Subject: Right-angle transfers for our roller lines

Hello,

We build roller conveyors for parcel halls, both fixed lines and roller tops for mobile robots. At junctions our staff turn boxes by hand. We need a pop-up 90-degree belt transfer with three lanes: it sits under the rollers, lifts a box off them, carries it away to either side and sinks again. We expect to take 400 a year.

Boxes are 300 to 400 mm square, weigh up to 50 kg, and some have soft bottoms. The belts must run at 26 m/min. Up or down may take 1 s at most, and a box arrives every 6 s.

Our rollers are 50 mm across at 110 mm pitch, and their tops lie 188 mm above the unit's underside. The belts must be at least 5 mm below that level when down and 5 mm above it when up. Six brackets, 20 mm wide and 30 mm high, hold the unit, three a side. Their faces are 395 mm apart, with M5 screws at 180 mm pitch, 15 mm above the underside. With plugs and leads, the unit may take 560 mm along the line and 450 mm across. Two fitters hang it, so keep it under 25 kg.

There is 24 V DC but no compressed air. The motor feed gives 5 A (120 W) and our safety relay cuts it; logic has its own feed. A raised box must stay up when the motor feed is cut. The unit reports up and down over Ethernet. Halls are dry and dusty, at 2 to 40 °C. Our guards cover the sides.

Belts wear. A fitter must be able to change one without removing the drive; the rollers beside it can be lifted out.

We aim at 1,900 euros a unit, and 25,000 euros for all tooling.

Regards,
Conveyor purchasing

The designer's answer:

## What 14 mm of lift has to do

The belts need at least 10 mm of travel around the roller tops. I take 14 mm, from 181 to 195 mm above the underside, which leaves about 7 mm on each side of the 188 mm level.

I allow 11 kg for the moving deck. With a 50 kg box the lift raises 61 kg, or 598 N. The box may also stand over the end of the belts just before it leaves, so the deck has to stay level under a load at its edge.

## Keeping the deck level with one motor

Four cams under the deck would need 598 N × 7 mm = 4.2 N m, which is modest. But cams only push upward, so the deck would need separate guides against the sideways pull of the belts.

Two rock shafts do both jobs. Each has two 54 mm arms that carry the deck, and 36 mm levers joined by two link bars. The bars' holes are 264 mm apart, the same as the shafts, so all four arms swing alike through about 15 degrees and the deck stays parallel.

A short rod pulls on the rear shaft. At the start of the stroke it acts 33 mm from the shaft's axis, so it pulls at most 598 × 53.9 / 33, or about 980 N. The rear shaft is therefore 25 mm thick between its link levers. Against 20 mm, that divides the bending stress by (25/20)³, nearly 2. From the link levers out to the arms it is 20 mm, as is the front shaft between its arms; 15 mm necks carry the arms and pass the walls. I estimate a stress swing of 47 MPa at the lever welds with the box at the belt ends; that needs a fatigue test.

Both shafts are S355, with S235 arms and levers welded on before zinc plating. They run in sealed 6001 bearings in turned aluminium hubs. The pins run in dry plastic bushes, since grease would collect dust.

## Staying up without power

An eccentric with 4.5 mm throw drives the rod and needs 980 N × 4.5 mm = 4.4 N m. The motor gives 0.12 N m × 67 × 0.72 = 5.8 N m through a planetary reducer. A self-locking worm of the same ratio, at some 40% efficiency, would give only 3.2 N m.

So the crank does the holding. It turns 193 degrees, about 9 past its crest, until a dog on the eccentric meets a buffered pin. The load then presses it onto the stop with about 900 N × 4.5 mm × sin 9° = 0.6 N m. No brake is needed there.

The rod pulls 20 mm beyond the reducer's face, which would put 980 N × 20 mm = 19.6 N m of bending on its output. A 10 mm crank plate with another 6001 bearing supports the shaft's far end and takes about two thirds of the pull. Two 5 mm spring pins lock the motor bracket, a stiffening rail and the floor together.

## Three blades between the rollers

The rollers leave gaps of 60 mm. Each blade is 29 mm wide over its sheets and 350 mm long. A 3 mm plate carries nine flanged wheels on short axles, and a 1.5 mm cover closes the other side. All wheels have sealed bearings.

Eight wheels lie under the top run. The ninth pushes the belt down between two of them and sets its tension. That leaves a gap in the carrying surface, so the middle blade is turned end for end: where the outer belts dip, the middle one carries. Elsewhere the wheels stand only 36 to 41 mm apart, so a soft box that sags still rests on wheels that turn.

## One roller for three belts

A motor roller for each lane would cost three motors and three reducers. One motor beside the deck would need room and another drive stage. Instead, one 50 mm steel tube crosses all lanes and holds a 42 mm motor inside its 47 mm bore. Three 42-tooth T5 pulleys are clamped on it. Each turn moves the belts 210 mm, so 124 rpm gives 26 m/min.

The roller's rated torque is 3.3 N m. At the pulley's 33.4 mm pitch radius that is 99 N, and 141 N at its peak. Fixed acetal bars in place of three wheels a blade could stall it: if a soft box laid its full 490 N on them at a friction of 0.3, it would drag 147 N. On wheels, at an assumed 0.03, it drags about 15 N. A snub roller increases the belts' wrap on the pulleys.

Lift and belts use the same 50 W motor, with reducers of 67:1 and 33:1. This doubles the quantity of nearly every motor part, which serves the price.

## Sheet metal for 400 a year

Stamping or casting the frame would use up the tooling money. Base, deck, plates and covers are laser cut and bent, then powder coated. Base and deck are 3 mm S235. The deck's skirts stand in the same planes as the base walls, and their edges interlock, with a gap that closes to about 2.5 mm. This keeps the sheet width to 394 mm between the brackets.

Shafts, pins, wheels and pulleys are turned or cut from bar, tube and toothed profile. Moulds are bought only for the controller's polycarbonate shell, whose milky wall lets the lamps show, and its silicone lids. Belts, bearings, reducers, motor cores, sensors and connectors are bought.

## Leads that let the deck come off

The controller sits on the front face, against a 3 mm aluminium plate that takes the heat of the motor bridges. Motor and sensor leads plug into its ends with M8 connectors. The roller's lead has a free loop for the stroke and plugs into the base wall. With that plug and four M6 pivot screws out, the deck lifts off. Two inductive sensors report up and down.

## Building and servicing

Studs and nuts are pressed into the sheets first. The lift motor goes in with its crank and rod, then the rock shafts drop into open seats and the hubs close them. Once the crank's dead centre is set, floor, rail and bracket are drilled and reamed together for the spring pins. Roller and blades are built into the deck, which is then lowered on; the down sensor and the controller follow.

The belts are pin-joined. With the rollers on both sides and the blade's cover off, a worn belt is opened and draws the new one in. Four posts catch the link pins and carry the deck while the rod is out.

## Check against the brief

- Load, 50 kg: lift torque met, 4.4 N m needed against 5.8 rated. The shafts' welds are to be tested for fatigue. Soft boxes are to be tested; on the wheels their full 490 N should drag about 15 N, against the roller's rated 99 N.
- Belt speed, 26 m/min: not shown yet. It needs 124 × 33 = 4,092 rpm from the motor, whose 50 W at 0.12 N m come at about 3,980 rpm, or 25.3 m/min. The usual load is lighter, but the maker's speed curve at 24 V must confirm it, or the reducer's ratio must drop.
- Either side: the roller's motor can turn both ways; both are to be tested under load.
- Stroke within 1 s: to be tested with 50 kg; 193° at 270°/s is 0.71 s, which leaves 0.29 s for the ramps and the slow approach to the stop.
- A box every 6 s: met in time, with two strokes and 400 mm of travel taking about 3 s; the motors' heat at that pace is to be tested.
- Box size: met; the outer belts span 236 mm, so a centred 300 mm box lies on all three.
- Belt levels: met, 6.9 mm below and about 7 mm above.
- Rollers, 50 mm at 110 mm pitch: met; a blade is about 32 mm wide over its screw heads, in gaps of 60 mm.
- Brackets: met, 394 mm between faces 395 mm apart, with 6 mm holes for the M5 screws at 180 mm pitch, 15 mm up.
- Space: met, about 502 × 409 mm with leads and plugs.
- Mass under 25 kg: met by estimate, 20.6 kg.
- Supply, 5 A: met only because the motors work in turn; each starts at 5 A. That leaves nothing to spare, so the controller must cap the current there, which is to be tested.
- Raised box stays up: met. If power fails in mid-stroke, the deck can sink by up to 14 mm. Whether the buyer allows that is still to be asked; if not, the lift motor needs a brake.
- Up and down over Ethernet: open. The sensors and the jack's place are drawn, but the board's circuit and software aren't in the model yet. The up sensor switches 3 mm below the top, so "up" must also wait for the crank's stop.
- Dust: sealed bearings and dry bushes, to be tested. 2 to 40 °C: to be tested.
- Belt change without removing the drive: met.
- Price, 1,900 euros, and tooling, 25,000 euros: not costed; suppliers' quotes must settle both before release. Bent sheet, one motor type and few moulds serve them.

Two more points remain. The gap between deck and base closes to about 2.5 mm and relies on the line's guards. Fitters reach the pivot screws with those guards off, and a deck stopped in mid-stroke can sink onto their fingers. So the manual, and a label on each side of the deck above the front pivot screw, say that the deck is lowered or propped and the motor feed locked off before anyone reaches in. A warning doesn't hold the deck, so this hazard stays open until a prop or locking pin is added; the model has none. And the motor bracket is reamed to its own base, so a replacement must be set and pinned again.

design.py (build123d, millimetres) builds the pieces and their assembly, and ends with product, the parts list, where each made piece names the folder of its shop programs. Its other words: bodies: what moves as one, the first standing still; joins: how the copies of a body hold; joints: a tree, each at 0 in the pose drawn; stops: copies that meet at the end of a range; loops: pins that close a linkage; couples: gears, screws, belts and cables; cables: drawn only; order: each copy with the way it comes from, and how far; show: about six seconds of the product at work; carries: the load of its use; yearly: how many are made in a year; spec: the ratings, loads, sizes and flows of such a product; drives: what moves each axis; tools: tool points with their payload; unit: two parts of one bought reducer or screw; tolerances: datums, sizes and fits that matter, by piece. Part 1 of 4:

FILE: design.py
"""Pop-up 90-degree belt transfer, three lanes, 24 V: a deck on two linked rock shafts, and one motor roller for all belts."""

import functools
import math

from build123d import *


# ---------------------------------------------------------------- sheet and fits
SHEET, THIN, LINK_T, ROD_T = 3, 1.5, 5, 8  # each is bent at an inner radius of one thickness
CLEAR = {2: 2.2, 2.5: 2.9, 3: 3.4, 4: 4.5, 5: 5.5, 6: 6.6, 8: 9}
CLINCH = {3: (4.2, 6.3, 1.5), 4: (5.4, 7.9, 2), 5: (6.4, 8.7, 2), 6: (8.7, 11, 4)}  # self-clinching nuts: hole, body, height
PRESS, RUN = 0.04, 0.04  # interference and running play, on the diameter
SEAT_GRIP, JOURNAL_GRIP = 0.01, 0.005  # interference of a bearing's pressed rings: the middle of M7 and of k6
JOURNAL_SLIP = 0.01  # play of a standing inner ring: the middle of g6
BEARINGS = {"626": (6, 19, 6, 10.2), "6900": (10, 22, 6, 13.8), "6001": (12, 28, 8, 17.1), "6002": (15, 32, 9, 20.4), "6805": (25, 37, 7, 28.8)}  # bore, outside, width, inner ring
SHAFT_CLIPS = {8: (0.8, 7.6, 3.2, 1.5), 10: (1, 9.6, 3.3, 1.8), 15: (1, 14.3, 3.6, 2.2), 25: (1.2, 23.9, 4.4, 3)}  # DIN 471: thickness, groove, lug, back
BORE_CLIPS = {22: (1, 23, 4.2, 2.5), 32: (1.2, 33.7, 5.4, 3.2)}  # DIN 472
WASHER_T, SMALL_WASHER_T = 1.6, 0.8

# ---------------------------------------------------------------- base
WIDTH, BASE_LENGTH = 394, 380
OUTER = WIDTH / 2
INNER = OUTER - SHEET
FRONT = -BASE_LENGTH / 2
WALL_EDGE = [(FRONT, 86), (-139, 86), (-94, 37), (-37, 37), (-21, 53.5), (69, 53.5), (99, 86), (129, 86), (156, 51.5), (-FRONT, 51.5)]
FLANGE_EDGE = [(INNER - 0.5, 45), (158, 45), (150, 25), (113, 25), (107, 42)]  # right half of an end flange
FLOOR_WINDOW = (188, 172)
MOUNT_PITCH, MOUNT_Z, MOUNT_D = 180, 15, 6
TIE_HOLE_Y = -50
WALL_SLOT, WALL_SLOT_Z = (34, 13), 21.5
GROMMET_X, GROMMET_Z, GROMMET_HOLE = 175, 32, 14  # a plug passes beside the other lead
ROLLER_PORT = (155, 26)  # the roller's lead plugs into the far wall, so that the deck lifts off

# ---------------------------------------------------------------- deck
DECK_LENGTH, DECK_Z = 374, 110
SKIRT_EDGE = [(-DECK_LENGTH / 2, 89), (-138, 89), (-104, 52), (-88, 52), (-64, 89), (-42, 89), (-21, 56), (68, 56), (98, 89), (130, 89), (157, 54), (DECK_LENGTH / 2, 54)]
APRON_EDGE = [(INNER - 0.5, 93), (183, 93), (175, 84)]  # right end of an end flange
BELT_SLOT = (24, 216)
SPARE_SLOT, SPARE_OFFSET = (24, 198), 44  # openings beside each lane
SPARE_HOLE_D, SPARE_HOLE_Y = 14, 133
FOLD_NOTCH = 20
LABEL, LABEL_Z = (40, 24, 0.2), 88  # on each skirt, above the front pivot screw

# ---------------------------------------------------------------- blades, about the middle of a lane on the deck's top
LANE_PITCH, BLADE_Y = 110, -9
LANES = [(-LANE_PITCH, -1), (0, 1), (LANE_PITCH, 1)]  # x, and the side that the cover is on
DIPS = (1, -1, 1)  # the middle belt dips ahead of the blade's middle, the others behind it, so that a belt always carries
BLADE_LENGTH, BLADE_HEIGHT, BLADE_CORNER = 350, 65, 12
PLATE_X, COVER_X = -12, 12.5  # inner faces
FOOT, FOOT_SCREW = 21, 12.5  # from the outer face
PLATE_SCREW_Y, COVER_SCREW_Y = 150, 163
END_TAB = (10, 52)
WINDOW, WINDOW_PITCH, WINDOW_Z = (51, 24), 83, 28
IDLER_Z, IDLER_MID, IDLER_END = 53, 82, 154
IDLER_FILL = (IDLER_MID + IDLER_END) / 2
IDLER_YS = [-IDLER_END, -IDLER_FILL, -IDLER_MID, -IDLER_MID / 2, 0, IDLER_MID, IDLER_FILL, IDLER_END]  # the nearest flanges clear each other by 2
TENSION_Y, TENSION_Z, TENSION_SLOT = IDLER_MID / 2, 43, (36, 45)
BRIDGE_WIDTH, BRIDGE_TOP, BRIDGE_HOLE = 44, 67, 11
WHEEL_D, WHEEL_FLANGE, WHEEL_WIDTH, WHEEL_TRACK = 30, 34, 20, 17
AXLE_D, AXLE_KEY = 12, (5, 4)  # a hexagon socket holds the axle against its screw

# ---------------------------------------------------------------- belts: T5, 16 wide, with a grip cover
BELT_PITCH, BELT_WIDTH, BELT_BACK, BELT_LAND, TOOTH_HEIGHT = 5, 16, 1.5, 0.4, 1.2
TOOTH_ROOT, TOOTH_TIP = 2.65, 1.8
PULLEY_TEETH, PULLEY_OD, PULLEY_FACE, PULLEY_HUB, PULLEY_HUB_D = 42, 66, 22, 25, 52.5
PULLEY_SLITS, PULLEY_SLIT, PULLEY_PLAY = 12, (6, 24), 0.2  # the hub is a collet of long fingers, which close evenly on the tube
CLAMP_D, CLAMP_GRIP, CLAMP_LIP = 69, 10, (51, 4)  # its lip stops on the fingers' ends, so that it grips their tips, 14 from their root
CLAMP_SLIT, CLAMP_SCREW, CLAMP_SINK, CLAMP_TAP = 3, (30.3, 5.5), (8, 30.6), 8
CLAMP_WIDTH = CLAMP_GRIP + CLAMP_LIP[1]
GROOVE_DEPTH, GROOVE_MOUTH, GROOVE_FLOOR = 1.95, 3.4, 1.8
PULLEY_R = PULLEY_TEETH * BELT_PITCH / (2 * math.pi)
ROLLER_Y, ROLLER_Z = BLADE_Y + TENSION_Y, 68
SNUB_Y, SNUB_Z, SNUB_BORE = 81, 83, 20
SNUB_SEAT = INNER + PLATE_X - 3  # the bearings' inner faces
SNUB_END = SNUB_SEAT + 7
SNUB_FLOAT, SNUB_FLATS = 0.6, (10, 7)  # end play at each axle, for the scatter of the deck's bends

# ---------------------------------------------------------------- lift linkage
SHAFT_YS, SHAFT_Z, SHAFT_D = (-151, 113), 65, 20
NECK_D = 15  # each end of a shaft carries its arm against a shoulder, and passes the wall
ARM, ARM_ANGLE, ARM_X = 54, -3, 174
LEVER, LEVER_ANGLE, LEVER_X = 36, -97.5, 130
ARM_BOSS_D, LEVER_BOSS_D, TIP_D, WELD_PLAY = 26, 30, 18, 0.2
PIN_D, FINGER_D, FINGER = 8, 10, 26
BUSH_OD, BUSH_FLANGE_D, BUSH_FLANGE = 10, 15, 1
PIN_PLAY, DECK_PLAY = 0.4, 0.5
STUD_D, STUD_FLATS, STUD_TAP, POST_TAP = 14, (12, 7), 9, 14
LINK_WIDTH = 14
HUB_D, HUB_PROUD, HUB_SCREW_PITCH = 44, 10, 35
HUB_PILOT, HUB_PILOT_LENGTH, HUB_LIP_D, HUB_LIP = 27, 2.5, 24, 1.9
JOURNAL_X = OUTER + HUB_LIP
DRIVE_X, DRIVE_SHAFT_D, DRIVE_BOSS_D = -30, 25, 35  # the rod pulls with 980 N near the middle of the rear shaft
FORK = ROD_T / 2 + BUSH_FLANGE + PIN_PLAY  # from the rod's middle to each drive lever
POST_X, POST_D, POST_LENGTH, POST_FLATS, POST_GAP = 155, 12, 55, (10, 7), 0.3
THROW, ROD, ROD_ANGLE, ROD_EYE = 4.5, 41, 16, 47  # 14 mm of lift
ROD_SEAT = BEARINGS["6805"][1] - 0.02  # N7
ECCENTRIC_LENGTH, ECCENTRIC_COLLAR = 18, (28, 8)
LIFT_TOP = 193  # the crank's stop lies 9 degrees past top dead centre, where the load holds it shut
DOG_T, DOG_HUB_D, DOG_WIDTH, DOG_REACH, DOG_ROOT, DOG_BLANK = 6, 28, 10, 20, 7.5, 46  # the eccentric's stop dog
STOP_R, STOP_ANGLE, STOP_PIN, BUFFER_D = 22, 105, (6, 14), 10
TIE_R, TIE_ANGLES, TIE_SPACER = 34.5, (100, 35, -35), (10, 5.3, 22)  # three screws carry the crank's outer bearing
CRANK_PLATE_EYES, CRANK_PLATE_LIP = (40, 12), 2  # its bearing lies between the lip and the eccentric
CRANK_PLATE_T = BEARINGS["6001"][2] + CRANK_PLATE_LIP
KEY, KEYWAY = (4, 16), 7.8
MOTOR_BRACKET_EDGE = [(-25, 20), (-13, 41), (2, 41), (33.5, 25)]  # about the crank
MOTOR_BRACKET_FOOT, MOTOR_STUD_XS, MOTOR_STUD_Y = 70, (46, 60), 16  # a socket wrench passes the crank plate
BRACKET_PIN, BRACKET_PIN_XS = (5, 12), (20, 60)  # two spring pins take the rod's pull into the floor, the first right under the rod
SETTING = 2  # travel of the slots that set the dead centre and the sensors' gaps
RAIL_HEIGHT, RAIL_FOOT, RAIL_FRONT, RAIL_REAR, RAIL_STUD_Y = 26, 28, -105, 182, 96  # the rail keeps the floor from twisting under the lift motor


def toward(point, length, angle):
    return (point[0] + length * math.cos(math.radians(angle)), point[1] + length * math.sin(math.radians(angle)))


PIVOTS = [toward((y, SHAFT_Z), ARM, ARM_ANGLE) for y in SHAFT_YS]
LINK_PINS = [toward((y, SHAFT_Z), LEVER, LEVER_ANGLE) for y in SHAFT_YS]
ROD_END = toward(LINK_PINS[1], ROD, ROD_ANGLE)
CRANK = toward(ROD_END, THROW, ROD_ANGLE)  # at dead centre with the deck down
POSTS = [(side * POST_X, y - (FINGER_D + POST_D) / 2 - POST_GAP) for y, _ in LINK_PINS for side in (1, -1)]
ECCENTRIC_X = DRIVE_X + BEARINGS["6805"][2] / 2 + ECCENTRIC_COLLAR[1]
LIFT_FACE_X = DRIVE_X + 20
CRANK_PLATE_X = LIFT_FACE_X - LINK_T - TIE_SPACER[2]
TIES = [toward((0, 0), TIE_R, a) for a in TIE_ANGLES]
STOP = toward((0, 0), STOP_R, STOP_ANGLE)
DOG_ANGLE = STOP_ANGLE - math.degrees(math.asin((DOG_WIDTH + BUFFER_D) / 2 / STOP_R)) - (ROD_ANGLE + LIFT_TOP - 180)  # ahead of the throw
MOTOR_STUDS = [(LIFT_FACE_X - x, CRANK[0] + side * MOTOR_STUD_Y) for x in MOTOR_STUD_XS for side in (1, -1)]
BRACKET_PINS = [(LIFT_FACE_X - x, CRANK[0]) for x in BRACKET_PIN_XS]
RAIL_X = LIFT_FACE_X - MOTOR_BRACKET_FOOT - 2 * SHEET - 1
RAIL_STUDS = [(LIFT_FACE_X - MOTOR_STUD_XS[1], side * RAIL_STUD_Y) for side in (1, -1)]

# ---------------------------------------------------------------- motor, the same for both axes; z runs from the reducer to the lead
MOTOR_D, STATOR_D, STATOR_BORE, STACK, WINDING = 42, 38, 20.8, 30, 5
ROTOR_D, ROTOR_BORE, ROTOR_LENGTH = 20, 8, 32
CAN_LENGTH, CAN_GRIP = 60, 0.06  # the shields' interference holds over twice the roller's peak torque
SHIELD_FLANGE, SHIELD_LENGTH, SHIELD_LIP, SHIELD_HOLE = 3.5, 9.5, 3.5, 15
SHIELD_SEAT = BEARINGS["626"][1] + 0.02  # H7 once the can has closed it: the outer rings slide
BALL_TRACK = 0.6  # depth of the groove in the motor bearings' inner rings
WAVE_WASHER, WAVE_WASHER_ROOM = (18.6, 15.3, 0.25), 1  # behind the rear bearing, it presses the rotor onto the front lip with 25 N
REGISTER_D, REGISTER = 37, 1.5
MOTOR_SCREW_R, WIRE_HOLE_R, WIRE_HOLE = 16, 12.5, 4
MOTOR_LENGTH = CAN_LENGTH + 2 * SHIELD_FLANGE
CAP_ROOM_D, CAP_ROOM, CAP_LENGTH, CAP_BOSS = 28, 11, 18, (24, 5)
CAP_SCREW_R, CAP_HOLE = 16.3, 2.7
ROLLER_CAP_LENGTH = CAP_LENGTH + CAP_BOSS[1]
HALL_D, HALL_T, HALL_SCREW_R, HALL_SPACER = 27.6, 1, 11.3, (4, 2.2, 5)
HALL_Z = MOTOR_LENGTH - REGISTER + HALL_SPACER[2] + HALL_T  # the board's back, where the leads are soldered
SENSE_MAGNET = (6, 2.5)
SUN_D, SUN_BORE, SUN_LENGTH, SUN_Z = 10, 5, 9, 1.5
BELT_RATIO, BELT_REDUCER_LENGTH, DRIVE_HEX = 33, 45, 10
LIFT_RATIO, LIFT_REDUCER_LENGTH, LIFT_REDUCER_D, LIFT_PILOT, LIFT_SCREW_R = 67, 55, 52, 26, 21
OUTPUT_D, OUTPUT_LENGTH = 12, 36

# ---------------------------------------------------------------- motor roller
TUBE_D, TUBE_BORE, TUBE_SEAT, TUBE_LENGTH = 50, 47, 47.3, 360
END_FLANGE, END_LENGTH, END_BEARING, END_HOLE = 2, 16, 4, 28
IDLE_END_X = 187
CABLE_END_X = IDLE_END_X - TUBE_LENGTH - 2 * END_FLANGE
COUPLER_D, COUPLER_LENGTH, COUPLER_MOUTH = 46.7, 18, 17  # it slides in the drawn bore; its cone finds the reducer's hexagon
COUPLER_PIN, COUPLER_PIN_Z, COUPLER_PIN_ANGLES = (4, 16), 11, (30, 150, 270)  # reamed through tube and coupler together
IDLE_SHOULDER_D, IDLE_THREAD, IDLE_KEY = 20, 14.5, (4, 4)
SHAFT_HEX, CABLE_BORE, CABLE_COLLAR, CABLE_TIP_X = 11, 6, (18, 5), -209  # the 11 mm hexagon of conveyor rollers
ROLLER_CAP_X = CABLE_END_X + END_BEARING + BEARINGS["6002"][2] + CABLE_COLLAR[1]
ROLLER_MOTOR_X = ROLLER_CAP_X + ROLLER_CAP_LENGTH + MOTOR_LENGTH
COUPLER_X = ROLLER_MOTOR_X + BELT_REDUCER_LENGTH + 3
SHAFT_PLATE, SHAFT_PLATE_TOP, SHAFT_PLATE_STUD = (58, 16, 10), 3, (22, -4)  # flat bar; its top and studs, from the shaft's axis
SHAFT_NOTCH, SHAFT_BAR, SHAFT_BAR_PITCH = 13, (28, 8, SHAFT_PLATE[2]), 20  # the bar clamps two flats of the hexagon into the notch

# ---------------------------------------------------------------- sensors
SENSOR, SENSOR_HOLES, SENSING_GAP = (32, 12, 6), (16, 24), 1  # half of the switching distance
TRAY_T, TRAY_Z, TRAY_WIDTH, TRAY_REACH, TRAY_SIDES = 2, 36, 60, 37, (17, 9)
TRAY_EAR, TRAY_SCREW = 16, (38, 10.5)
DOWN_SENSOR_X = 2  # from the wall
DOWN_FLAG_WIDTH, DOWN_FLAG_FOOT = 20, 13
DOWN_FLAG_DROP = ROLLER_Z - TRAY_Z - TRAY_T - SENSOR[2] - SENSING_GAP
UP_Y, UP_FLAG_X, UP_SCREW_X, UP_SCREW_PITCH = -40, 166, 177, 30
UP_FLAG, UP_FLAG_WINDOW = (44, 78, 21), (20, 25, 53.5)  # width, drop, flange; width, height, middle below the deck
UP_BRACKET, UP_BRACKET_STUD = (32, 57, 26), (17, 8)  # width, height, foot
UP_BRACKET_X = UP_FLAG_X - SENSING_GAP - SENSOR[2]
UP_SENSOR_TOP = 55
UP_STUDS = [(UP_BRACKET_X - UP_BRACKET_STUD[0], UP_Y + side * UP_BRACKET_STUD[1]) for side in (1, -1)]

# ---------------------------------------------------------------- controller: x along it, y up, z out from the shell's rim
CONTROLLER_Z = 32.5
SHELL, SHELL_WALL, SHELL_CORNER, DRAFT = (184, 53, 23), 2, 4, 1.5
SHELL_EDGE, SHELL_FILLET, SHELL_RIB = 2.5, 1, 1.2  # blends outside and inside
PANEL_WIDTH, PANEL_DEPTH, PANEL_SLOPE, PANEL_BEVEL = 28, 7, 30, 7
LOBE_KNEES, LOBE_CORNER = (17.5, -22.5), 10  # beyond these the lobes' inner corners are bevelled at 45 degrees
LENS, LENS_PITCH, LENSES = (1.8, 4, 0.6), 3.6, 6  # ribs over the lamps
HATCH_X, HATCH_WIDTH, HATCH_CORNER, NOTCH_WIDTH, NOTCH_Z = 43, 24, 9, 18, 2.5  # each lobe opens over its terminal or jack, and out through the end wall
LID_WALL, LID_RIM, LID_BEAD, LID_DISH, LID_SQUEEZE = 1.5, (2.5, 1), 1, 2.5, 0.1
HOOD_D, HOOD_TIP, HOOD_SLIT = 17, (13, 97), 1
SOCKET_Y, SOCKET_Z, SOCKET_HOLE, ENTRY_Z, ENTRY_HOLE = 16.5, 10, 8.3, 11.5, 5.5
BOSS_X, BOSS_Y, SHELL_BOSS_D, INSERT_D = 50, 18.5, 7.5, 4
BOSSES = [(a * BOSS_X, b * BOSS_Y) for a in (1, -1) for b in (1, -1)]
GASKET_T, GASKET_SET, GASKET_WIDTH = 3, 2, 3.5  # squeezed by a third
BOARD, BOARD_T, SPACER = (150, 45), 1.6, 5  # the longest pins end 2 short of the heat plate
BOARD_Z = SPACER - GASKET_SET
JACK_X, JACK_BAY, JACK_BAY_CORNER = -54, 17, 1  # the RJ45 jack's mouth, at the end of a bay in the board: a booted plug 35 long lies under the lid
JACK_PEG_X, JACK_PEG_PITCH, JACK_PEG_D = JACK_X + 10.9, 11.43, 3.25  # its pegs
PIGTAIL_X, SINK_D = 70, 6.9
PLATE_TAB, PLATE_SCREW = (108, -24.5, 5.5), (99, -2.5)
SUPPORT_D, SUPPORT_X = 8, 63  # under the supply terminal
SADDLE, SADDLE_FLOOR, SADDLE_X = (9.5, 15, 7), 2.2, 82  # the line's supply cable is tied to it
GAP_PAD, GAP_PAD_Y, BRIDGE_XS = (20, 26, 6), 8, (36, -23)  # a pad under each motor bridge, squeezed to the spacers' height

# ---------------------------------------------------------------- leads
MOTOR_LEAD, SENSOR_LEAD = 4.8, 2.8
CLIP_BAND = 1.2
SLOT_Y = SHAFT_YS[1] + 1  # the near wall's rear slot lets in the down sensor's lead
MOTOR_CLIPS = [(169, 108, 0), (169, 30, 180), (169, -100, 180), (-172, 72, 0), (-172, -118, 0)]  # x, y, and the side of the screw
SENSOR_CLIPS = [(187, 60, 180), (187, -70, 180), (100, -110, -90), (-100, -110, -90)]
CLIP_STUDS = [toward((x, y), d / 2 + 8, turn) for d, clips in ((5, MOTOR_CLIPS), (3, SENSOR_CLIPS)) for x, y, turn in clips]

UP = (Align.CENTER, Align.CENTER, Align.MIN)
DOWN = (Align.CENTER, Align.CENTER, Align.MAX)


# ================================================================ sketches that recur
def outline(points, radius, keep=()):
    """A polygon whose corners are rounded, but for those in keep."""
    with BuildSketch() as sketch:
        area = sum(a[0] * b[1] - b[0] * a[1] for a, b in zip(points, points[1:] + points[:1]))
        Polygon(*(points if area > 0 else points[::-1]), align=None)
        fillet([v for v in sketch.vertices() if all(math.dist((v.X, v.Y), k) > 0.01 for k in keep)], radius)
    return sketch.sketch


def hanging(edge, root, radius):
    """A flange between a shaped edge and the straight line at root."""
    ends = [(edge[-1][0], root), (edge[0][0], root)]
    return outline(edge + ends, radius, ends)


def symmetric(half):
    return half + [(-x, y) for x, y in half[::-1]]


def bend(start, end, flat_a, flat_b, t):
    """A right-angled bend whose outer corner would run from start to end; the two flats leave it along flat_a and flat_b."""
    start, end, a, b = Vector(start), Vector(end), Vector(flat_a), Vector(flat_b)
    with BuildPart() as part:
        plane = Plane(start + (a + b) * 2 * t, x_dir=-a, z_dir=a.cross(b))
        with BuildSketch(plane):
            Circle(2 * t)
            Circle(t, mode=Mode.SUBTRACT)
            Rectangle(2 * t, 2 * t, align=Align.MIN, mode=Mode.INTERSECT)
        extrude(amount=(end - start).length, dir=end - start)
    return part.part


def two_eyes(length, first_d, second_d):
    """The outline of a lever: two circles and their tangents."""
    a = math.degrees(math.acos((first_d - second_d) / 2 / length))
    first, second = toward((0, 0), first_d / 2, a), toward((length, 0), second_d / 2, a)
    with BuildSketch() as sketch:
        with BuildLine():
            Line((first[0], -first[1]), (second[0], -second[1]))
            ThreePointArc((second[0], -second[1]), (length + second_d / 2, 0), second)
            Line(second, first)
            ThreePointArc(first, (-first_d / 2, 0), (first[0], -first[1]))
        make_face()
    return sketch.sketch


def profile(*corners):
    """A turned section from corners (diameter, z) or (diameter, z, chamfer): up the outside, then down the inside."""
    points = []
    for k, (d, z, *c) in enumerate(corners):
        for other in (corners[k - 1], corners[(k + 1) % len(corners)]) if c else ():
            f = c[0] / math.hypot((other[0] - d) / 2, other[1] - z)
            points.append((d + (other[0] - d) * f, z + (other[1] - z) * f))
        if not c:
            points.append((d, z))
    return points


def turned(section):
    with BuildPart() as part:
        with BuildSketch(Plane.XZ):
            Polygon(*[(d / 2, z) for d, z in section], align=None)
        revolve(axis=Axis.Z)
    return part.part


def seat(name):
    return BEARINGS[name][1] - SEAT_GRIP


def journal(name):
    return BEARINGS[name][0] + JOURNAL_GRIP


def slip(name):
    return BEARINGS[name][0] - JOURNAL_SLIP


def clip_groove(d, z, way=1, fit=0):
    """The four corners of a circlip's groove on a shaft, beside the face at z."""
    t, root = SHAFT_CLIPS[d][:2]
    low, high = sorted((z, z + way * (t + 0.1)))
    return (d + fit, low), (root, low), (root, high), (d + fit, high)


def bore_groove(d, z, way=1):
    t, root = BORE_CLIPS[d][:2]
    low, high = sorted((z, z + way * (t + 0.1)))
    return (d - SEAT_GRIP, high), (root, high), (root, low), (d - SEAT_GRIP, low)


def tapped_end(m, z, depth, way):
    """The corners of a blind tapped hole that enters the face at z, from its mouth to the drill's point."""
    pitch = {6: 1}[m]
    core, floor = m - pitch, z + way * (depth + 1.6 * pitch)
    return (m, z), (m, z + way * depth), (core, z + way * depth), (core, floor), (0, floor + way * 0.3 * core)


# ================================================================ base and deck
@functools.cache
def make_base():
    flat_x, flat_y, root = OUTER - 2 * SHEET, -FRONT - 2 * SHEET, 2 * SHEET
    with BuildPart() as base:
        with BuildSketch():
            Rectangle(2 * flat_x, 2 * flat_y)
            RectangleRounded(*FLOOR_WINDOW, 10, mode=Mode.SUBTRACT)
            with Locations(*POSTS, *MOTOR_STUDS, *RAIL_STUDS, *UP_STUDS):
                Circle(3, mode=Mode.SUBTRACT)  # clinch studs M6
            with Locations(*CLIP_STUDS):
                Circle(2, mode=Mode.SUBTRACT)  # clinch studs M4
            with Locations(*BRACKET_PINS):
                Circle(BRACKET_PIN[0] / 2, mode=Mode.SUBTRACT)
        extrude(amount=SHEET)
        for side in (1, -1):
            add(bend((side * OUTER, -flat_y + 1, 0), (side * OUTER, flat_y - 1, 0), (-side, 0, 0), (0, 0, 1), SHEET))
            with BuildSketch(Plane.YZ.offset(side * INNER)):
                add(hanging(WALL_EDGE, root, 5))
                for y in SHAFT_YS:
                    with Locations((y, SHAFT_Z)):  # seat of a hub, open upward for the shaft
                        Circle(HUB_PILOT / 2 + 0.1, mode=Mode.SUBTRACT)
                        Rectangle(NECK_D + 1, HUB_D, align=(Align.CENTER, Align.MIN), mode=Mode.SUBTRACT)
                        with GridLocations(HUB_SCREW_PITCH, 0, 2, 1):
                            Circle(CLEAR[4] / 2, mode=Mode.SUBTRACT)
                    with Locations((y + 1, WALL_SLOT_Z)):
                        SlotOverall(*WALL_SLOT, mode=Mode.SUBTRACT)
                with Locations((0, MOUNT_Z)):
                    with GridLocations(MOUNT_PITCH, 0, 3, 1):
                        Circle(MOUNT_D / 2, mode=Mode.SUBTRACT)
                with Locations((TIE_HOLE_Y, MOUNT_Z)):
                    Circle(CLEAR[4] / 2, mode=Mode.SUBTRACT)
                if side > 0:
                    with Locations(*[(ROLLER_Y + k * TRAY_SCREW[0], TRAY_Z + TRAY_SCREW[1]) for k in (1, -1)]):
                        Circle(CLINCH[5][0] / 2, mode=Mode.SUBTRACT)
                else:
                    with Locations(ROLLER_PORT):
                        Circle(SOCKET_HOLE / 2, mode=Mode.SUBTRACT)
            extrude(amount=side * SHEET)
            add(bend((-flat_x + 1, side * FRONT, 0), (flat_x - 1, side * FRONT, 0), (0, side, 0), (0, 0, 1), SHEET))
            with BuildSketch(Plane.XZ.offset(-side * FRONT)):
                add(hanging(symmetric(FLANGE_EDGE), root, 5))
                with Locations((GROMMET_X, GROMMET_Z), (-GROMMET_X, GROMMET_Z)):
                    Circle(GROMMET_HOLE / 2, mode=Mode.SUBTRACT)
                if side > 0:
                    with Locations(*[(k * PLATE_SCREW[0], CONTROLLER_Z + PLATE_SCREW[1]) for k in (1, -1)]):
                        Circle(CLINCH[4][0] / 2, mode=Mode.SUBTRACT)
            extrude(amount=-side * SHEET)
    return base.part


PLATE_SCREWS = [(x + side * (PLATE_X - SHEET - FOOT_SCREW), BLADE_Y + k * PLATE_SCREW_Y) for x, side in LANES for k in (1, -1)]
COVER_SCREWS = [(x + side * (COVER_X + THIN + FOOT_SCREW), BLADE_Y + k * COVER_SCREW_Y) for x, side in LANES for k in (1, -1)]
UP_SCREWS = [(UP_SCREW_X, UP_Y + k * UP_SCREW_PITCH / 2) for k in (1, -1)]
SHAFT_PLATE_STUDS = [(ROLLER_Y + k * SHAFT_PLATE_STUD[0], ROLLER_Z + SHAFT_PLATE_STUD[1]) for k in (1, -1)]


@functools.cache
def make_deck():
    end = DECK_LENGTH / 2
    flat_x, flat_y, root = OUTER - 2 * SHEET, end - 2 * SHEET, DECK_Z - 2 * SHEET
    with BuildPart() as deck:
        with BuildSketch(Plane.XY.offset(DECK_Z)):
            Rectangle(2 * flat_x, 2 * flat_y)
            with Locations(*[(x, BLADE_Y) for x, _ in LANES]):
                RectangleRounded(*BELT_SLOT, 4, mode=Mode.SUBTRACT)
            with Locations(*[(x + SPARE_OFFSET, BLADE_Y) for x, _ in LANES]):
                RectangleRounded(*SPARE_SLOT, 4, mode=Mode.SUBTRACT)
                with Locations((0, SPARE_HOLE_Y), (0, -SPARE_HOLE_Y)):
                    Circle(SPARE_HOLE_D / 2, mode=Mode.SUBTRACT)
            with Locations(*PLATE_SCREWS, *COVER_SCREWS):
                Circle(CLINCH[6][0] / 2, mode=Mode.SUBTRACT)
            with Locations(*UP_SCREWS):
                Circle(CLEAR[6] / 2, mode=Mode.SUBTRACT)
        extrude(amount=-SHEET)
        for side in (1, -1):
            for y0, y1 in ((-flat_y + 1, ROLLER_Y - FOLD_NOTCH / 2), (ROLLER_Y + FOLD_NOTCH / 2, flat_y - 1)):
                add(bend((side * OUTER, y0, DECK_Z), (side * OUTER, y1, DECK_Z), (-side, 0, 0), (0, 0, -1), SHEET))
            with BuildSketch(Plane.YZ.offset(side * INNER)):
                add(hanging(SKIRT_EDGE, root, 6))
                with Locations(*PIVOTS, (SNUB_Y, SNUB_Z)):
                    Circle(CLEAR[6] / 2, mode=Mode.SUBTRACT)
                with Locations((ROLLER_Y, ROLLER_Z)):
                    if side > 0:
                        Circle(8.4 / 2, mode=Mode.SUBTRACT)
                    else:  # the roller's hexagon rises into an open slot
                        SlotCenterPoint((0, -SHAFT_NOTCH), (0, 0), SHAFT_NOTCH + 0.5, mode=Mode.SUBTRACT)
                if side < 0:
                    with Locations(*SHAFT_PLATE_STUDS):
                        Circle(2.5, mode=Mode.SUBTRACT)  # clinch studs M5
            extrude(amount=side * SHEET)
            add(bend((-flat_x + 1, side * end, DECK_Z), (flat_x - 1, side * end, DECK_Z), (0, -side, 0), (0, 0, -1), SHEET))
            with BuildSketch(Plane.XZ.offset(side * end)):
                add(hanging(symmetric(APRON_EDGE), root, 3))
            extrude(amount=-side * SHEET)
    return deck.part


@functools.cache
def make_warning_label():
    with BuildPart() as label:
        with BuildSketch():
            RectangleRounded(*LABEL[:2], 2)
        extrude(amount=LABEL[2])
    return label.part


# ================================================================ blades
@functools.cache
def make_blade_plate():
    half, outer = BLADE_LENGTH / 2 - 2, PLATE_X - SHEET
    bridge_root = BRIDGE_TOP - 2 * SHEET
    with BuildPart() as plate:
        with BuildSketch(Plane.YZ.offset(outer)):
            add(hanging([(-half, BLADE_HEIGHT), (half, BLADE_HEIGHT)], 2 * SHEET, BLADE_CORNER))
            with Locations((TENSION_Y, bridge_root)):
                Rectangle(BRIDGE_WIDTH + 2 * SHEET, 10, align=(Align.CENTER, Align.MIN), mode=Mode.SUBTRACT)
                with GridLocations(BRIDGE_WIDTH + SHEET, 0, 2, 1):
                    SlotCenterToCenter(SHEET, SHEET, rotation=90, mode=Mode.SUBTRACT)  # bend reliefs
            with Locations(*[(y, IDLER_Z) for y in IDLER_YS]):
                Circle(CLEAR[6] / 2, mode=Mode.SUBTRACT)
            with Locations((TENSION_Y, sum(TENSION_SLOT) / 2)):
                SlotCenterToCenter(TENSION_SLOT[1] - TENSION_SLOT[0], CLEAR[6], rotation=90, mode=Mode.SUBTRACT)
        extrude(amount=SHEET)
        add(bend((PLATE_X, -half, 0), (PLATE_X, half, 0), (-1, 0, 0), (0, 0, 1), SHEET))
        with BuildSketch():  # foot
            ends = [(outer - SHEET, half), (outer - SHEET, -half)]
            add(outline([(outer - FOOT, -half), (outer - FOOT, half), *ends], 4, ends))
            with Locations(*[(outer - FOOT_SCREW, k * PLATE_SCREW_Y) for k in (1, -1)]):
                Circle(CLEAR[6] / 2, mode=Mode.SUBTRACT)
        extrude(amount=SHEET)
        y0, y1 = TENSION_Y - BRIDGE_WIDTH / 2, TENSION_Y + BRIDGE_WIDTH / 2
        add(bend((outer, y0, BRIDGE_TOP), (outer, y1, BRIDGE_TOP), (1, 0, 0), (0, 0, -1), SHEET))
        with BuildSketch(Plane.XY.offset(BRIDGE_TOP)):  # bridge over the tension wheel, with a hole for the force gauge
            ends = [(PLATE_X + SHEET, y1), (PLATE_X + SHEET, y0)]
            add(outline([(COVER_X, y0), (COVER_X, y1), *ends], 2, ends))
            with Locations((3, TENSION_Y)):
                Circle(BRIDGE_HOLE / 2, mode=Mode.SUBTRACT)
        extrude(amount=-SHEET)
    return plate.part


@functools.cache
def make_mirrored_blade_plate():
    with BuildPart() as plate:
        add(make_blade_plate())
        mirror(about=Plane.YZ, mode=Mode.REPLACE)
    return plate.part


@functools.cache
def make_blade_cover():
    half, outer = BLADE_LENGTH / 2 - 2 * THIN, COVER_X + THIN
    with BuildPart() as cover:
        with BuildSketch(Plane.YZ.offset(COVER_X)):
            add(hanging([(-half, BLADE_HEIGHT), (half, BLADE_HEIGHT)], 2 * THIN, BLADE_CORNER))
            with Locations((0, WINDOW_Z)):
                with GridLocations(WINDOW_PITCH, 0, 4, 1):
                    RectangleRounded(*WINDOW, 4, mode=Mode.SUBTRACT)
        extrude(amount=THIN)
        add(bend((COVER_X, -half, 0), (COVER_X, half, 0), (1, 0, 0), (0, 0, 1), THIN))
        with BuildSketch():  # foot
            ends = [(outer + THIN, half), (outer + THIN, -half)]
            add(outline([(outer + FOOT, -half), (outer + FOOT, half), *ends], 4, ends))
            with Locations(*[(outer + FOOT_SCREW, k * COVER_SCREW_Y) for k in (1, -1)]):
                Circle(CLEAR[6] / 2, mode=Mode.SUBTRACT)
        extrude(amount=THIN)
        for side in (1, -1):  # end tabs shield the nip of the end wheels
            y = side * BLADE_LENGTH / 2
            add(bend((outer, y, END_TAB[0]), (outer, y, END_TAB[1]), (-1, 0, 0), (0, -side, 0), THIN))
            with BuildSketch(Plane.XZ.offset(-y)):
                ends = [(COVER_X - THIN, z) for z in END_TAB]
                add(outline([(PLATE_X - SHEET, z) for z in END_TAB[::-1]] + ends, 1.5, ends))
            extrude(amount=side * THIN)
    return cover.part


# A wheel's circlip faces the axle's shoulder, and the axle's circlip lies in the wheel's lip: their lugs never meet.
WHEEL_SECTION = profile(
    (19, -WHEEL_WIDTH / 2, 0.3), (WHEEL_FLANGE, -WHEEL_WIDTH / 2, 0.4), (WHEEL_FLANGE, -WHEEL_TRACK / 2), (WHEEL_D, -WHEEL_TRACK / 2),
    (WHEEL_D, WHEEL_TRACK / 2), (WHEEL_FLANGE, WHEEL_TRACK / 2), (WHEEL_FLANGE, WHEEL_WIDTH / 2, 0.4),
    (seat("6900"), WHEEL_WIDTH / 2, 0.6), *bore_groove(22, 3), (seat("6900"), -3), (19, -3))
AXLE_TIP, AXLE_TAP = 5.5, 11
AXLE_SECTION = profile((6, PLATE_X), (AXLE_D, PLATE_X, 0.3), (AXLE_D, -3), (slip("6900"), -3), *clip_groove(10, 3, fit=-JOURNAL_SLIP), (slip("6900"), AXLE_TIP, 0.4),
                       (5, AXLE_TIP), (5, PLATE_X + AXLE_TAP), (6, PLATE_X + AXLE_TAP))
SNUB_SHOULDER, SNUB_CLIP, SNUB_TIP = PLATE_X + 3 + SNUB_FLOAT, PLATE_X - 3 - SNUB_FLOAT, PLATE_X - AXLE_TIP - SNUB_FLOAT
SNUB_AXLE_SECTION = profile((5, SNUB_TIP), (slip("6900"), SNUB_TIP, 0.4), *clip_groove(10, SNUB_CLIP, -1, -JOURNAL_SLIP), (slip("6900"), SNUB_SHOULDER),
                            (AXLE_D, SNUB_SHOULDER), (AXLE_D, 0, 0.3), (6, 0), (6, -AXLE_TAP), (5, -AXLE_TAP))
SNUB_SECTION = profile((seat("6900"), -SNUB_END, 0.5), (WHEEL_D, -SNUB_END, 0.5), (WHEEL_D, SNUB_END, 0.5), (seat("6900"), SNUB_END, 0.5),
                       (seat("6900"), SNUB_SEAT), (SNUB_BORE, SNUB_SEAT), (SNUB_BORE, -SNUB_SEAT), (seat("6900"), -SNUB_SEAT))


@functools.cache
def make_idler_wheel():
    return turned(WHEEL_SECTION)


@functools.cache
def make_idler_axle():
    with BuildPart() as axle:
        add(turned(AXLE_SECTION))
        add(hexagon(AXLE_KEY[0], AXLE_TIP - AXLE_KEY[1], AXLE_TIP), mode=Mode.SUBTRACT)
    return axle.part


@functools.cache
def make_snub_roller():
    return turned(SNUB_SECTION)


@functools.cache
def make_snub_axle():  # the roller's bearing floats between its shoulder and its circlip
    return with_flats(SNUB_AXLE_SECTION, SNUB_FLATS, 0)


# ================================================================ belt
def belt_runs(dip):
    """The pitch line, clockwise from the drive pulley: for each wheel its centre, its radius (negative under the belt's back), and the normal's angle where the belt comes and goes."""
    on_teeth, on_back = WHEEL_D / 2 + TOOTH_HEIGHT + BELT_LAND, -(WHEEL_D / 2 + BELT_BACK)
    top = [((BLADE_Y + y, DECK_Z + IDLER_Z), on_teeth) for y in (-IDLER_END, 0, dip * IDLER_MID, IDLER_END)]
    wheels = [((ROLLER_Y, ROLLER_Z), PULLEY_R), *sorted([*top, ((BLADE_Y + dip * TENSION_Y, DECK_Z + TENSION_Z), on_back)]), ((SNUB_Y, SNUB_Z), on_back)]
    leaves = []
    for (a, ra), (b, rb) in zip(wheels, wheels[1:] + wheels[:1]):
        leaves.append(math.degrees(math.atan2(b[1] - a[1], b[0] - a[0]) + math.acos((ra - rb) / math.dist(a, b))))
    runs = []
    for k, (centre, r) in enumerate(wheels):
        comes = leaves[k - 1]
        runs.append((centre, r, comes, comes - (comes - leaves[k]) % 360 if r > 0 else comes + (leaves[k] - comes) % 360))
    arcs = [abs(r * math.radians(goes - comes)) for _, r, comes, goes in runs]
    spans = [math.dist(toward(a[0], a[1], a[3]), toward(b[0], b[1], b[2])) for a, b in zip(runs, runs[1:] + runs[:1])]
    return runs, arcs, spans


BELT_PATHS = {dip: belt_runs(dip) for dip in (1, -1)}
BELT_RUNS, BELT_ARCS, BELT_SPANS = BELT_PATHS[1]
BELT_LENGTH = sum(BELT_ARCS) + sum(BELT_SPANS)  # the same in all lanes
BELT_TEETH = round(BELT_LENGTH / BELT_PITCH)


def belt_point(dip, s, out):
    """The point s along the pitch line, and out from it toward the belt's back."""
    s %= BELT_LENGTH
    for (centre, r, comes, goes), arc, span in zip(*BELT_PATHS[dip]):
        if s <= arc:
            return toward(centre, r + out, comes + (goes - comes) * s / arc)
        if s <= arc + span + 1e-9:
            return toward(toward(centre, r + out, goes), s - arc, goes - 90)
        s -= arc + span


def timing_belt(dip):
    tip, runs = -BELT_LAND - TOOTH_HEIGHT, BELT_PATHS[dip][0]
    tooth = [(-TOOTH_ROOT / 2, -BELT_LAND), (-TOOTH_TIP / 2, tip), (TOOTH_TIP / 2, tip), (TOOTH_ROOT / 2, -BELT_LAND)]
    inside = [belt_point(dip, k * BELT_LENGTH / BELT_TEETH + u, out) for k in range(BELT_TEETH) for u, out in tooth]
    with BuildPart() as belt:
        with BuildSketch():
            with BuildLine():
                for (centre, r, comes, goes), (after, r2, comes2, _) in zip(runs, runs[1:] + runs[:1]):
                    ThreePointArc(*[toward(centre, r + BELT_BACK, a) for a in (comes, (comes + goes) / 2, goes)])
                    Line(toward(centre, r + BELT_BACK, goes), toward(after, r2 + BELT_BACK, comes2))
            make_face()
            Polygon(*inside[::-1], align=None, mode=Mode.SUBTRACT)
        extrude(amount=BELT_WIDTH / 2, both=True)
    return belt.part


@functools.cache
def make_belt():
    return timing_belt(1)


@functools.cache
def make_middle_belt():
    return timing_belt(-1)


PULLEY_OUTLINE = [toward(toward((0, 0), r, k * 360 / PULLEY_TEETH), u, k * 360 / PULLEY_TEETH + 90) for k in range(PULLEY_TEETH)
                  for r, u in ((math.sqrt(PULLEY_OD**2 - GROOVE_MOUTH**2) / 2, -GROOVE_MOUTH / 2), (PULLEY_OD / 2 - GROOVE_DEPTH, -GROOVE_FLOOR / 2),
                               (PULLEY_OD / 2 - GROOVE_DEPTH, GROOVE_FLOOR / 2), (math.sqrt(PULLEY_OD**2 - GROOVE_MOUTH**2) / 2, GROOVE_MOUTH / 2))]
PULLEY_BORE, PULLEY_END = TUBE_D + PULLEY_PLAY, PULLEY_FACE / 2 + PULLEY_HUB
PULLEY_SECTION = profile((PULLEY_BORE, -PULLEY_FACE / 2, 0.5), (PULLEY_OD + 1, -PULLEY_FACE / 2), (PULLEY_OD + 1, PULLEY_FACE / 2), (PULLEY_HUB_D, PULLEY_FACE / 2), (PULLEY_HUB_D, PULLEY_END, 0.3), (PULLEY_BORE, PULLEY_END, 0.3))
CLAMP_BORE, CLAMP_STEP = PULLEY_HUB_D + 0.1, CLAMP_GRIP - CLAMP_WIDTH / 2
CLAMP_SECTION = profile((CLAMP_BORE, -CLAMP_WIDTH / 2, 0.3), (CLAMP_D, -CLAMP_WIDTH / 2, 0.4), (CLAMP_D, CLAMP_WIDTH / 2, 0.4), (CLAMP_LIP[0], CLAMP_WIDTH / 2, 0.3),
                        (CLAMP_LIP[0], CLAMP_STEP), (CLAMP_BORE, CLAMP_STEP))


@functools.cache
def make_drive_pulley():
    with BuildPart() as pulley:
        with BuildSketch(Plane.XY.offset(-PULLEY_FACE / 2)):
            Polygon(*PULLEY_OUTLINE, align=None)
        extrude(amount=PULLEY_FACE + PULLEY_HUB)
        add(turned(PULLEY_SECTION), mode=Mode.INTERSECT)
        with Locations((0, 0, PULLEY_END)):
            with PolarLocations(PULLEY_HUB_D / 2, PULLEY_SLITS):
                Box(8, *PULLEY_SLIT, align=DOWN, mode=Mode.SUBTRACT)
    return pulley.part


@functools.cache
def make_clamp_ring():  # its screw, M4 8.8 at 2 N m, draws the pulley's fingers onto the tube, where they hold over 25 N m
    (x, seat_y), (sink, sink_x) = CLAMP_SCREW, CLAMP_SINK
    with BuildPart() as clamp:
        add(turned(CLAMP_SECTION))
        Box(CLAMP_D, CLAMP_SLIT, CLAMP_WIDTH, align=(Align.MIN, Align.CENTER, Align.CENTER), mode=Mode.SUBTRACT)
        with Locations(Plane((x, 0, 0), z_dir=(0, 1, 0))):
            Cylinder(2, CLAMP_D / 2, align=DOWN, mode=Mode.SUBTRACT)  # M4
            Cylinder(CLEAR[4] / 2, seat_y, align=UP, mode=Mode.SUBTRACT)
        for side, y in ((1, seat_y), (-1, CLAMP_SLIT / 2 + CLAMP_TAP)):  # seat of the head and run-out of the thread, open outward
            with BuildSketch(Plane.XZ.offset(-side * y)):
                SlotCenterPoint((CLAMP_D / 2, 0), (sink_x, 0), sink)
            extrude(amount=-side * CLAMP_D / 2, mode=Mode.SUBTRACT)
    return clamp.part


# ================================================================ lift linkage
SHAFT_END = JOURNAL_X + BEARINGS["6001"][2]
SHAFT_TIP = [(SHAFT_D, ARM_X, 0.5), (NECK_D, ARM_X), (NECK_D, JOURNAL_X, 0.3), (journal("6001"), JOURNAL_X), (journal("6001"), SHAFT_END, 0.6), (0, SHAFT_END)]


def both_ends(half):
    return profile(*[(d, -z, *c) for d, z, *c in half[::-1]], *half)


ROCK_SHAFT_SECTION, DRIVE_SHAFT_SECTION = both_ends(SHAFT_TIP), both_ends([(DRIVE_SHAFT_D, LEVER_X, 0.5), (SHAFT_D, LEVER_X), *SHAFT_TIP])


@functools.cache
def make_rock_shaft():
    return turned(ROCK_SHAFT_SECTION)


@functools.cache
def make_drive_shaft():  # the rear rock shaft
    return turned(DRIVE_SHAFT_SECTION)


def lever(length, first_d, second_d, first_hole, second_hole, t):
    with BuildPart() as part:
        with BuildSketch():
            add(two_eyes(length, first_d, second_d))
            Circle(first_hole / 2, mode=Mode.SUBTRACT)
            with Locations((length, 0)):
                Circle(second_hole / 2, mode=Mode.SUBTRACT)
        extrude(amount=t)
    return part.part


@functools.cache
def make_lift_arm():
    return lever(ARM, ARM_BOSS_D, TIP_D + 2, NECK_D + WELD_PLAY, BUSH_OD, LINK_T)


@functools.cache
def make_link_lever():
    return lever(LEVER, LEVER_BOSS_D, TIP_D, SHAFT_D + WELD_PLAY, PIN_D, LINK_T)


@functools.cache
def make_drive_lever():  # two of them fork the rod, and are reamed in line after welding
    return lever(LEVER, DRIVE_BOSS_D, TIP_D, DRIVE_SHAFT_D + WELD_PLAY, PIN_D, SHEET)


@functools.cache
def make_connecting_rod():
    return lever(ROD, ROD_EYE, TIP_D + 4, ROD_SEAT, BUSH_OD, ROD_T)


LINK_LENGTH = SHAFT_YS[1] - SHAFT_YS[0]


@functools.cache
def make_link_bar():
    with BuildPart() as bar:
        with BuildSketch() as flat:
            with Locations((LINK_LENGTH / 2, 0)):
                Rectangle(LINK_LENGTH, LINK_WIDTH)
            with Locations((0, 0), (LINK_LENGTH, 0)):
                Circle(TIP_D / 2 + 1)
            fillet([v for v in flat.vertices() if abs(abs(v.Y) - LINK_WIDTH / 2) < 0.01], 10)
            with Locations((0, 0), (LINK_LENGTH, 0)):
                Circle(BUSH_OD / 2, mode=Mode.SUBTRACT)
        extrude(amount=LINK_T)
    return bar.part


def pin_tip(clip):
    return *clip_groove(PIN_D, clip, fit=-RUN), (PIN_D - RUN, clip + 2.5, 0.5), (0, clip + 2.5)


LINK_CLIP, ROD_CLIP = 2 * (LINK_T + PIN_PLAY) + BUSH_FLANGE, 2 * (FORK + SHEET + PIN_PLAY)
LINK_PIN_SECTION = profile((0, -FINGER), (FINGER_D, -FINGER, 0.5), (FINGER_D, 0), (PIN_D + PRESS, 0), (PIN_D + PRESS, LINK_T - 0.5), (PIN_D - RUN, LINK_T), *pin_tip(LINK_CLIP))
ROD_PIN_SECTION = profile((0, -2), (FINGER_D, -2, 0.5), (FINGER_D, 0), (PIN_D - RUN, 0), *pin_tip(ROD_CLIP))
STUD_BODY = INNER - ARM_X - LINK_T - BUSH_FLANGE - DECK_PLAY
STUD_CLIP = INNER - ARM_X + DECK_PLAY
STUD_SECTION = profile(*tapped_end(6, 0, STUD_TAP, 1)[::-1], (STUD_D, 0, 0.3), (STUD_D, STUD_BODY, 0.3), (PIN_D - RUN, STUD_BODY), *pin_tip(STUD_CLIP))
POST_SECTION = profile(*tapped_end(6, 0, POST_TAP, 1)[::-1], (POST_D, 0, 0.3), (POST_D, POST_LENGTH, 0.6), (0, POST_LENGTH))

@functools.cache
def make_link_pin():  # its long head lands on a stop post
    return turned(LINK_PIN_SECTION)


@functools.cache
def make_rod_pin():
    return turned(ROD_PIN_SECTION)


def with_flats(section, flats, top):
    """A turned piece with two spanner flats below top."""
    with BuildPart() as part:
        add(turned(section))
        with Locations(*[(side * (flats[0] / 2 + 2), 0, top) for side in (1, -1)]):
            Box(4, 2 * flats[0], flats[1], align=DOWN, mode=Mode.SUBTRACT)
    return part.part


@functools.cache
def make_pivot_stud():
    return with_flats(STUD_SECTION, STUD_FLATS, STUD_BODY)


@functools.cache
def make_stop_post():  # carries the deck while the rod is out
    return with_flats(POST_SECTION, POST_FLATS, POST_LENGTH)


HUB_SECTION = profile((HUB_LIP_D, -HUB_PILOT_LENGTH), (HUB_PILOT, -HUB_PILOT_LENGTH, 0.4), (HUB_PILOT, 0), (HUB_D, 0, 0.5), (HUB_D, HUB_PROUD, 0.5),
                      (seat("6001"), HUB_PROUD, 0.3), (seat("6001"), HUB_LIP), (HUB_LIP_D, HUB_LIP))
HUB_SCREWS = [(side * HUB_SCREW_PITCH / 2, 0) for side in (1, -1)]  # their washers reach over the bearing's outer ring


@functools.cache
def make_bearing_hub():
    with BuildPart() as hub:
        add(turned(HUB_SECTION))
        with Locations(*HUB_SCREWS):
            Cylinder(CLEAR[4] / 2, HUB_PROUD, align=UP, mode=Mode.SUBTRACT)
    return hub.part


ECCENTRIC_CLIP = ECCENTRIC_COLLAR[1] + BEARINGS["6805"][2]
ECCENTRIC_SECTION = profile((0, 0), (DOG_BLANK, 0), (DOG_BLANK, DOG_T), (ECCENTRIC_COLLAR[0], DOG_T), ECCENTRIC_COLLAR, (journal("6805"), ECCENTRIC_COLLAR[1]),
                            *clip_groove(25, ECCENTRIC_CLIP, fit=JOURNAL_GRIP), (journal("6805"), ECCENTRIC_LENGTH, 0.6), (0, ECCENTRIC_LENGTH))
DOG_DEPTH = DOG_T + 0.3


def dog_outline():
    with BuildSketch() as sketch:
        with Locations(Location((-THROW, 0), -DOG_ANGLE)):
            Circle(DOG_HUB_D / 2)
            with Locations((DOG_REACH / 2, 0)):
                SlotCenterToCenter(DOG_REACH, DOG_WIDTH)
        fillet([v for line in sketch.edges().filter_by(GeomType.LINE) for v in line.vertices() if math.hypot(v.X + THROW, v.Y) < DOG_REACH], DOG_ROOT)
    return sketch.sketch


@functools.cache
def make_eccentric():
    dog = dog_outline()
    with BuildPart() as eccentric:
        add(turned(ECCENTRIC_SECTION))
        with BuildSketch():
            Circle(DOG_BLANK)
            add(dog, mode=Mode.SUBTRACT)
        extrude(amount=DOG_DEPTH, mode=Mode.SUBTRACT)
        with BuildSketch():
            with Locations((-THROW, 0)):
                Circle(OUTPUT_D / 2)
                Rectangle(KEYWAY, KEY[0], align=(Align.MIN, Align.CENTER))  # DIN 6885
        extrude(amount=ECCENTRIC_LENGTH, mode=Mode.SUBTRACT)
        with BuildSketch(Plane.YZ):
            with Locations((0, DOG_T / 2)):
                Circle(1.5)  # M3, onto the key
        extrude(amount=DOG_HUB_D / 2, mode=Mode.SUBTRACT)
    return eccentric.part


@functools.cache
def make_motor_bracket():
    height = CRANK[1] - 2 * SHEET
    front, rear = MOTOR_BRACKET_EDGE[0][0], MOTOR_BRACKET_EDGE[-1][0]
    with BuildPart() as bracket:
        with BuildSketch(Plane.YZ):
            add(hanging([(y, height + z) for y, z in MOTOR_BRACKET_EDGE], 2 * LINK_T, 6))
            with Locations((0, height)):
                Circle(LIFT_PILOT / 2 + 0.1, mode=Mode.SUBTRACT)
                with Locations(*LIFT_SCREWS, *TIES):
                    Circle(CLEAR[5] / 2, mode=Mode.SUBTRACT)
                with Locations(STOP):
                    Circle(STOP_PIN[0] / 2, mode=Mode.SUBTRACT)
        extrude(amount=-LINK_T)
        add(bend((0, front, 0), (0, rear, 0), (-1, 0, 0), (0, 0, 1), LINK_T))
        with BuildSketch():
            ends = [(-2 * LINK_T, rear), (-2 * LINK_T, front)]
            add(outline([(-MOTOR_BRACKET_FOOT, front), (-MOTOR_BRACKET_FOOT, rear), *ends], 5, ends))
            with Locations(*[(-x, side * MOTOR_STUD_Y) for x in MOTOR_STUD_XS for side in (1, -1)]):
                SlotCenterToCenter(SETTING, CLEAR[6], rotation=90, mode=Mode.SUBTRACT)  # set with a feeler between link pins and stop posts
            with Locations(*[(-x, 0) for x in BRACKET_PIN_XS]):
                Circle(BRACKET_PIN[0] / 2, mode=Mode.SUBTRACT)  # reamed with floor and rail, once it is set
        extrude(amount=LINK_T)
    return bracket.part


@functools.cache
def make_crank_plate():  # its bearing takes two thirds of the rod's pull; it centres itself on the reducer's shaft before its screws are tightened
    arm = two_eyes(TIE_R, *CRANK_PLATE_EYES)
    with BuildPart() as plate:
        with BuildSketch() as flat:
            for angle in TIE_ANGLES:
                add(arm, rotation=angle)
            fillet([v for v in flat.vertices() if CRANK_PLATE_EYES[0] / 2 + 1 < math.hypot(v.X, v.Y) < TIE_R - 2], 5)
            with Locations(*TIES):
                Circle(2.5, mode=Mode.SUBTRACT)  # M5
        extrude(amount=CRANK_PLATE_T)
        with Locations((0, 0, CRANK_PLATE_T)):
            CounterBoreHole(HUB_LIP_D / 2, seat("6001") / 2, CRANK_PLATE_T - CRANK_PLATE_LIP)
    return plate.part


@functools.cache
def make_stop_pin():  # ISO 2338
    d, length = STOP_PIN
    return turned(profile((0, 0), (d, 0, 0.6), (d, length, 0.6), (0, length)))


@functools.cache
def make_stop_buffer():
    return ring(BUFFER_D, STOP_PIN[0], STOP_PIN[1] - LINK_T)


@functools.cache
def make_crank_spacer():
    return ring(*TIE_SPACER)


@functools.cache
def make_floor_rail():
    rear, pad, root = RAIL_REAR, CRANK[0] + MOTOR_BRACKET_EDGE[0][0], RAIL_X + 2 * SHEET
    with BuildPart() as rail:
        with BuildSketch():
            ends = [(root, rear), (root, RAIL_FRONT)]
            add(outline([(RAIL_X + RAIL_FOOT, RAIL_FRONT), (RAIL_X + RAIL_FOOT, RAIL_STUD_Y), (LIFT_FACE_X, pad), (LIFT_FACE_X, rear), *ends], 5, ends))
            with Locations(*MOTOR_STUDS, *RAIL_STUDS):
                Circle(CLEAR[6] / 2, mode=Mode.SUBTRACT)
            with Locations(*BRACKET_PINS):
                Circle(BRACKET_PIN[0] / 2, mode=Mode.SUBTRACT)
        extrude(amount=SHEET)
        add(bend((RAIL_X, RAIL_FRONT, 0), (RAIL_X, rear, 0), (1, 0, 0), (0, 0, 1), SHEET))
        with BuildSketch(Plane.YZ.offset(RAIL_X)):
            add(hanging([(RAIL_FRONT, RAIL_HEIGHT), (rear, RAIL_HEIGHT)], 2 * SHEET, 8))
        extrude(amount=SHEET)
    return rail.part


# ================================================================ motor
CAN_BORE = STATOR_D + 0.04  # the stator is bonded in
SHIELD_SPIGOT = CAN_BORE + CAN_GRIP
CAN_SECTION = profile((CAN_BORE, 0, 0.3), (MOTOR_D, 0, 0.3), (MOTOR_D, CAN_LENGTH, 0.3), (CAN_BORE, CAN_LENGTH, 0.3))
SHIELD_SECTION, REAR_SHIELD_SECTION = [
    profile((SHIELD_HOLE, REGISTER), (REGISTER_D, REGISTER), (REGISTER_D, 0, 0.3), (MOTOR_D, 0, 0.3), (MOTOR_D, SHIELD_FLANGE), (SHIELD_SPIGOT, SHIELD_FLANGE),
            (SHIELD_SPIGOT, SHIELD_LENGTH, 0.4), (SHIELD_SEAT, SHIELD_LENGTH, 0.3), (SHIELD_SEAT, lip), (SHIELD_HOLE, lip)) for lip in (SHIELD_LIP, SHIELD_LIP - WAVE_WASHER_ROOM)]
MOTOR_SCREWS = [toward((0, 0), MOTOR_SCREW_R, 45 + 90 * k) for k in range(4)]
ROTOR_START = (MOTOR_LENGTH - ROTOR_LENGTH) / 2
REAR_BEARING = MOTOR_LENGTH - SHIELD_LENGTH
MAGNET_Z = MOTOR_LENGTH - REGISTER
ROTOR_SECTION = profile((0, -SUN_Z - SUN_LENGTH), (SUN_BORE + PRESS, -SUN_Z - SUN_LENGTH, 0.4), (SUN_BORE + PRESS, -SUN_Z),  # knurled for the sun pinion
                        (journal("626"), -SUN_Z, 0.2), (journal("626"), SHIELD_LENGTH), (10, SHIELD_LENGTH, 0.3), (10, ROTOR_START), (ROTOR_BORE - 0.03, ROTOR_START), (ROTOR_BORE - 0.03, REAR_BEARING, 0.3),
                        (journal("626"), REAR_BEARING), (journal("626"), MAGNET_Z, 0.3), (0, MAGNET_Z))
CAP_SCREWS = [toward((0, 0), CAP_SCREW_R, 45 + 90 * k) for k in range(4)]
HALL_SCREWS = [(side * HALL_SCREW_R, 0) for side in (1, -1)]


def cap_section(hole, *end):
    return profile((hole, CAP_ROOM), (CAP_ROOM_D, CAP_ROOM), (CAP_ROOM_D, 0.2 - REGISTER, 0.3), (REGISTER_D - 0.05, 0.2 - REGISTER, 0.3), (REGISTER_D - 0.05, 0),
                   (MOTOR_D, 0, 0.3), (MOTOR_D, CAP_LENGTH, 1), *end)


ROLLER_CAP_SECTION = cap_section(15, (CAP_BOSS[0], CAP_LENGTH), (CAP_BOSS[0], ROLLER_CAP_LENGTH, 0.5), (15, ROLLER_CAP_LENGTH, 0.5))  # for the cable shaft
LIFT_CAP_SECTION = cap_section(12, (12, CAP_LENGTH, 0.5))  # for a gland M12 x 1.5


@functools.cache
def make_motor_can():
    return turned(CAN_SECTION)


def with_holes(section, *patterns):
    """A turned piece with holes along its axis; a pattern is a diameter and its places."""
    with BuildPart() as part:
        add(turned(section))
        with BuildSketch():
            for d, places in patterns:
                with Locations(*places):
                    Circle(d / 2)
        extrude(amount=MOTOR_LENGTH, both=True, mode=Mode.SUBTRACT)
    return part.part


@functools.cache
def make_motor_shield():
    return with_holes(SHIELD_SECTION, (CLEAR[2.5], MOTOR_SCREWS))


@functools.cache
def make_rear_motor_shield():  # tapped M2.5 for the cap and M2 for the Hall board
    return with_holes(REAR_SHIELD_SECTION, (2.5, CAP_SCREWS), (2, HALL_SCREWS), (WIRE_HOLE, [(0, WIRE_HOLE_R)]))
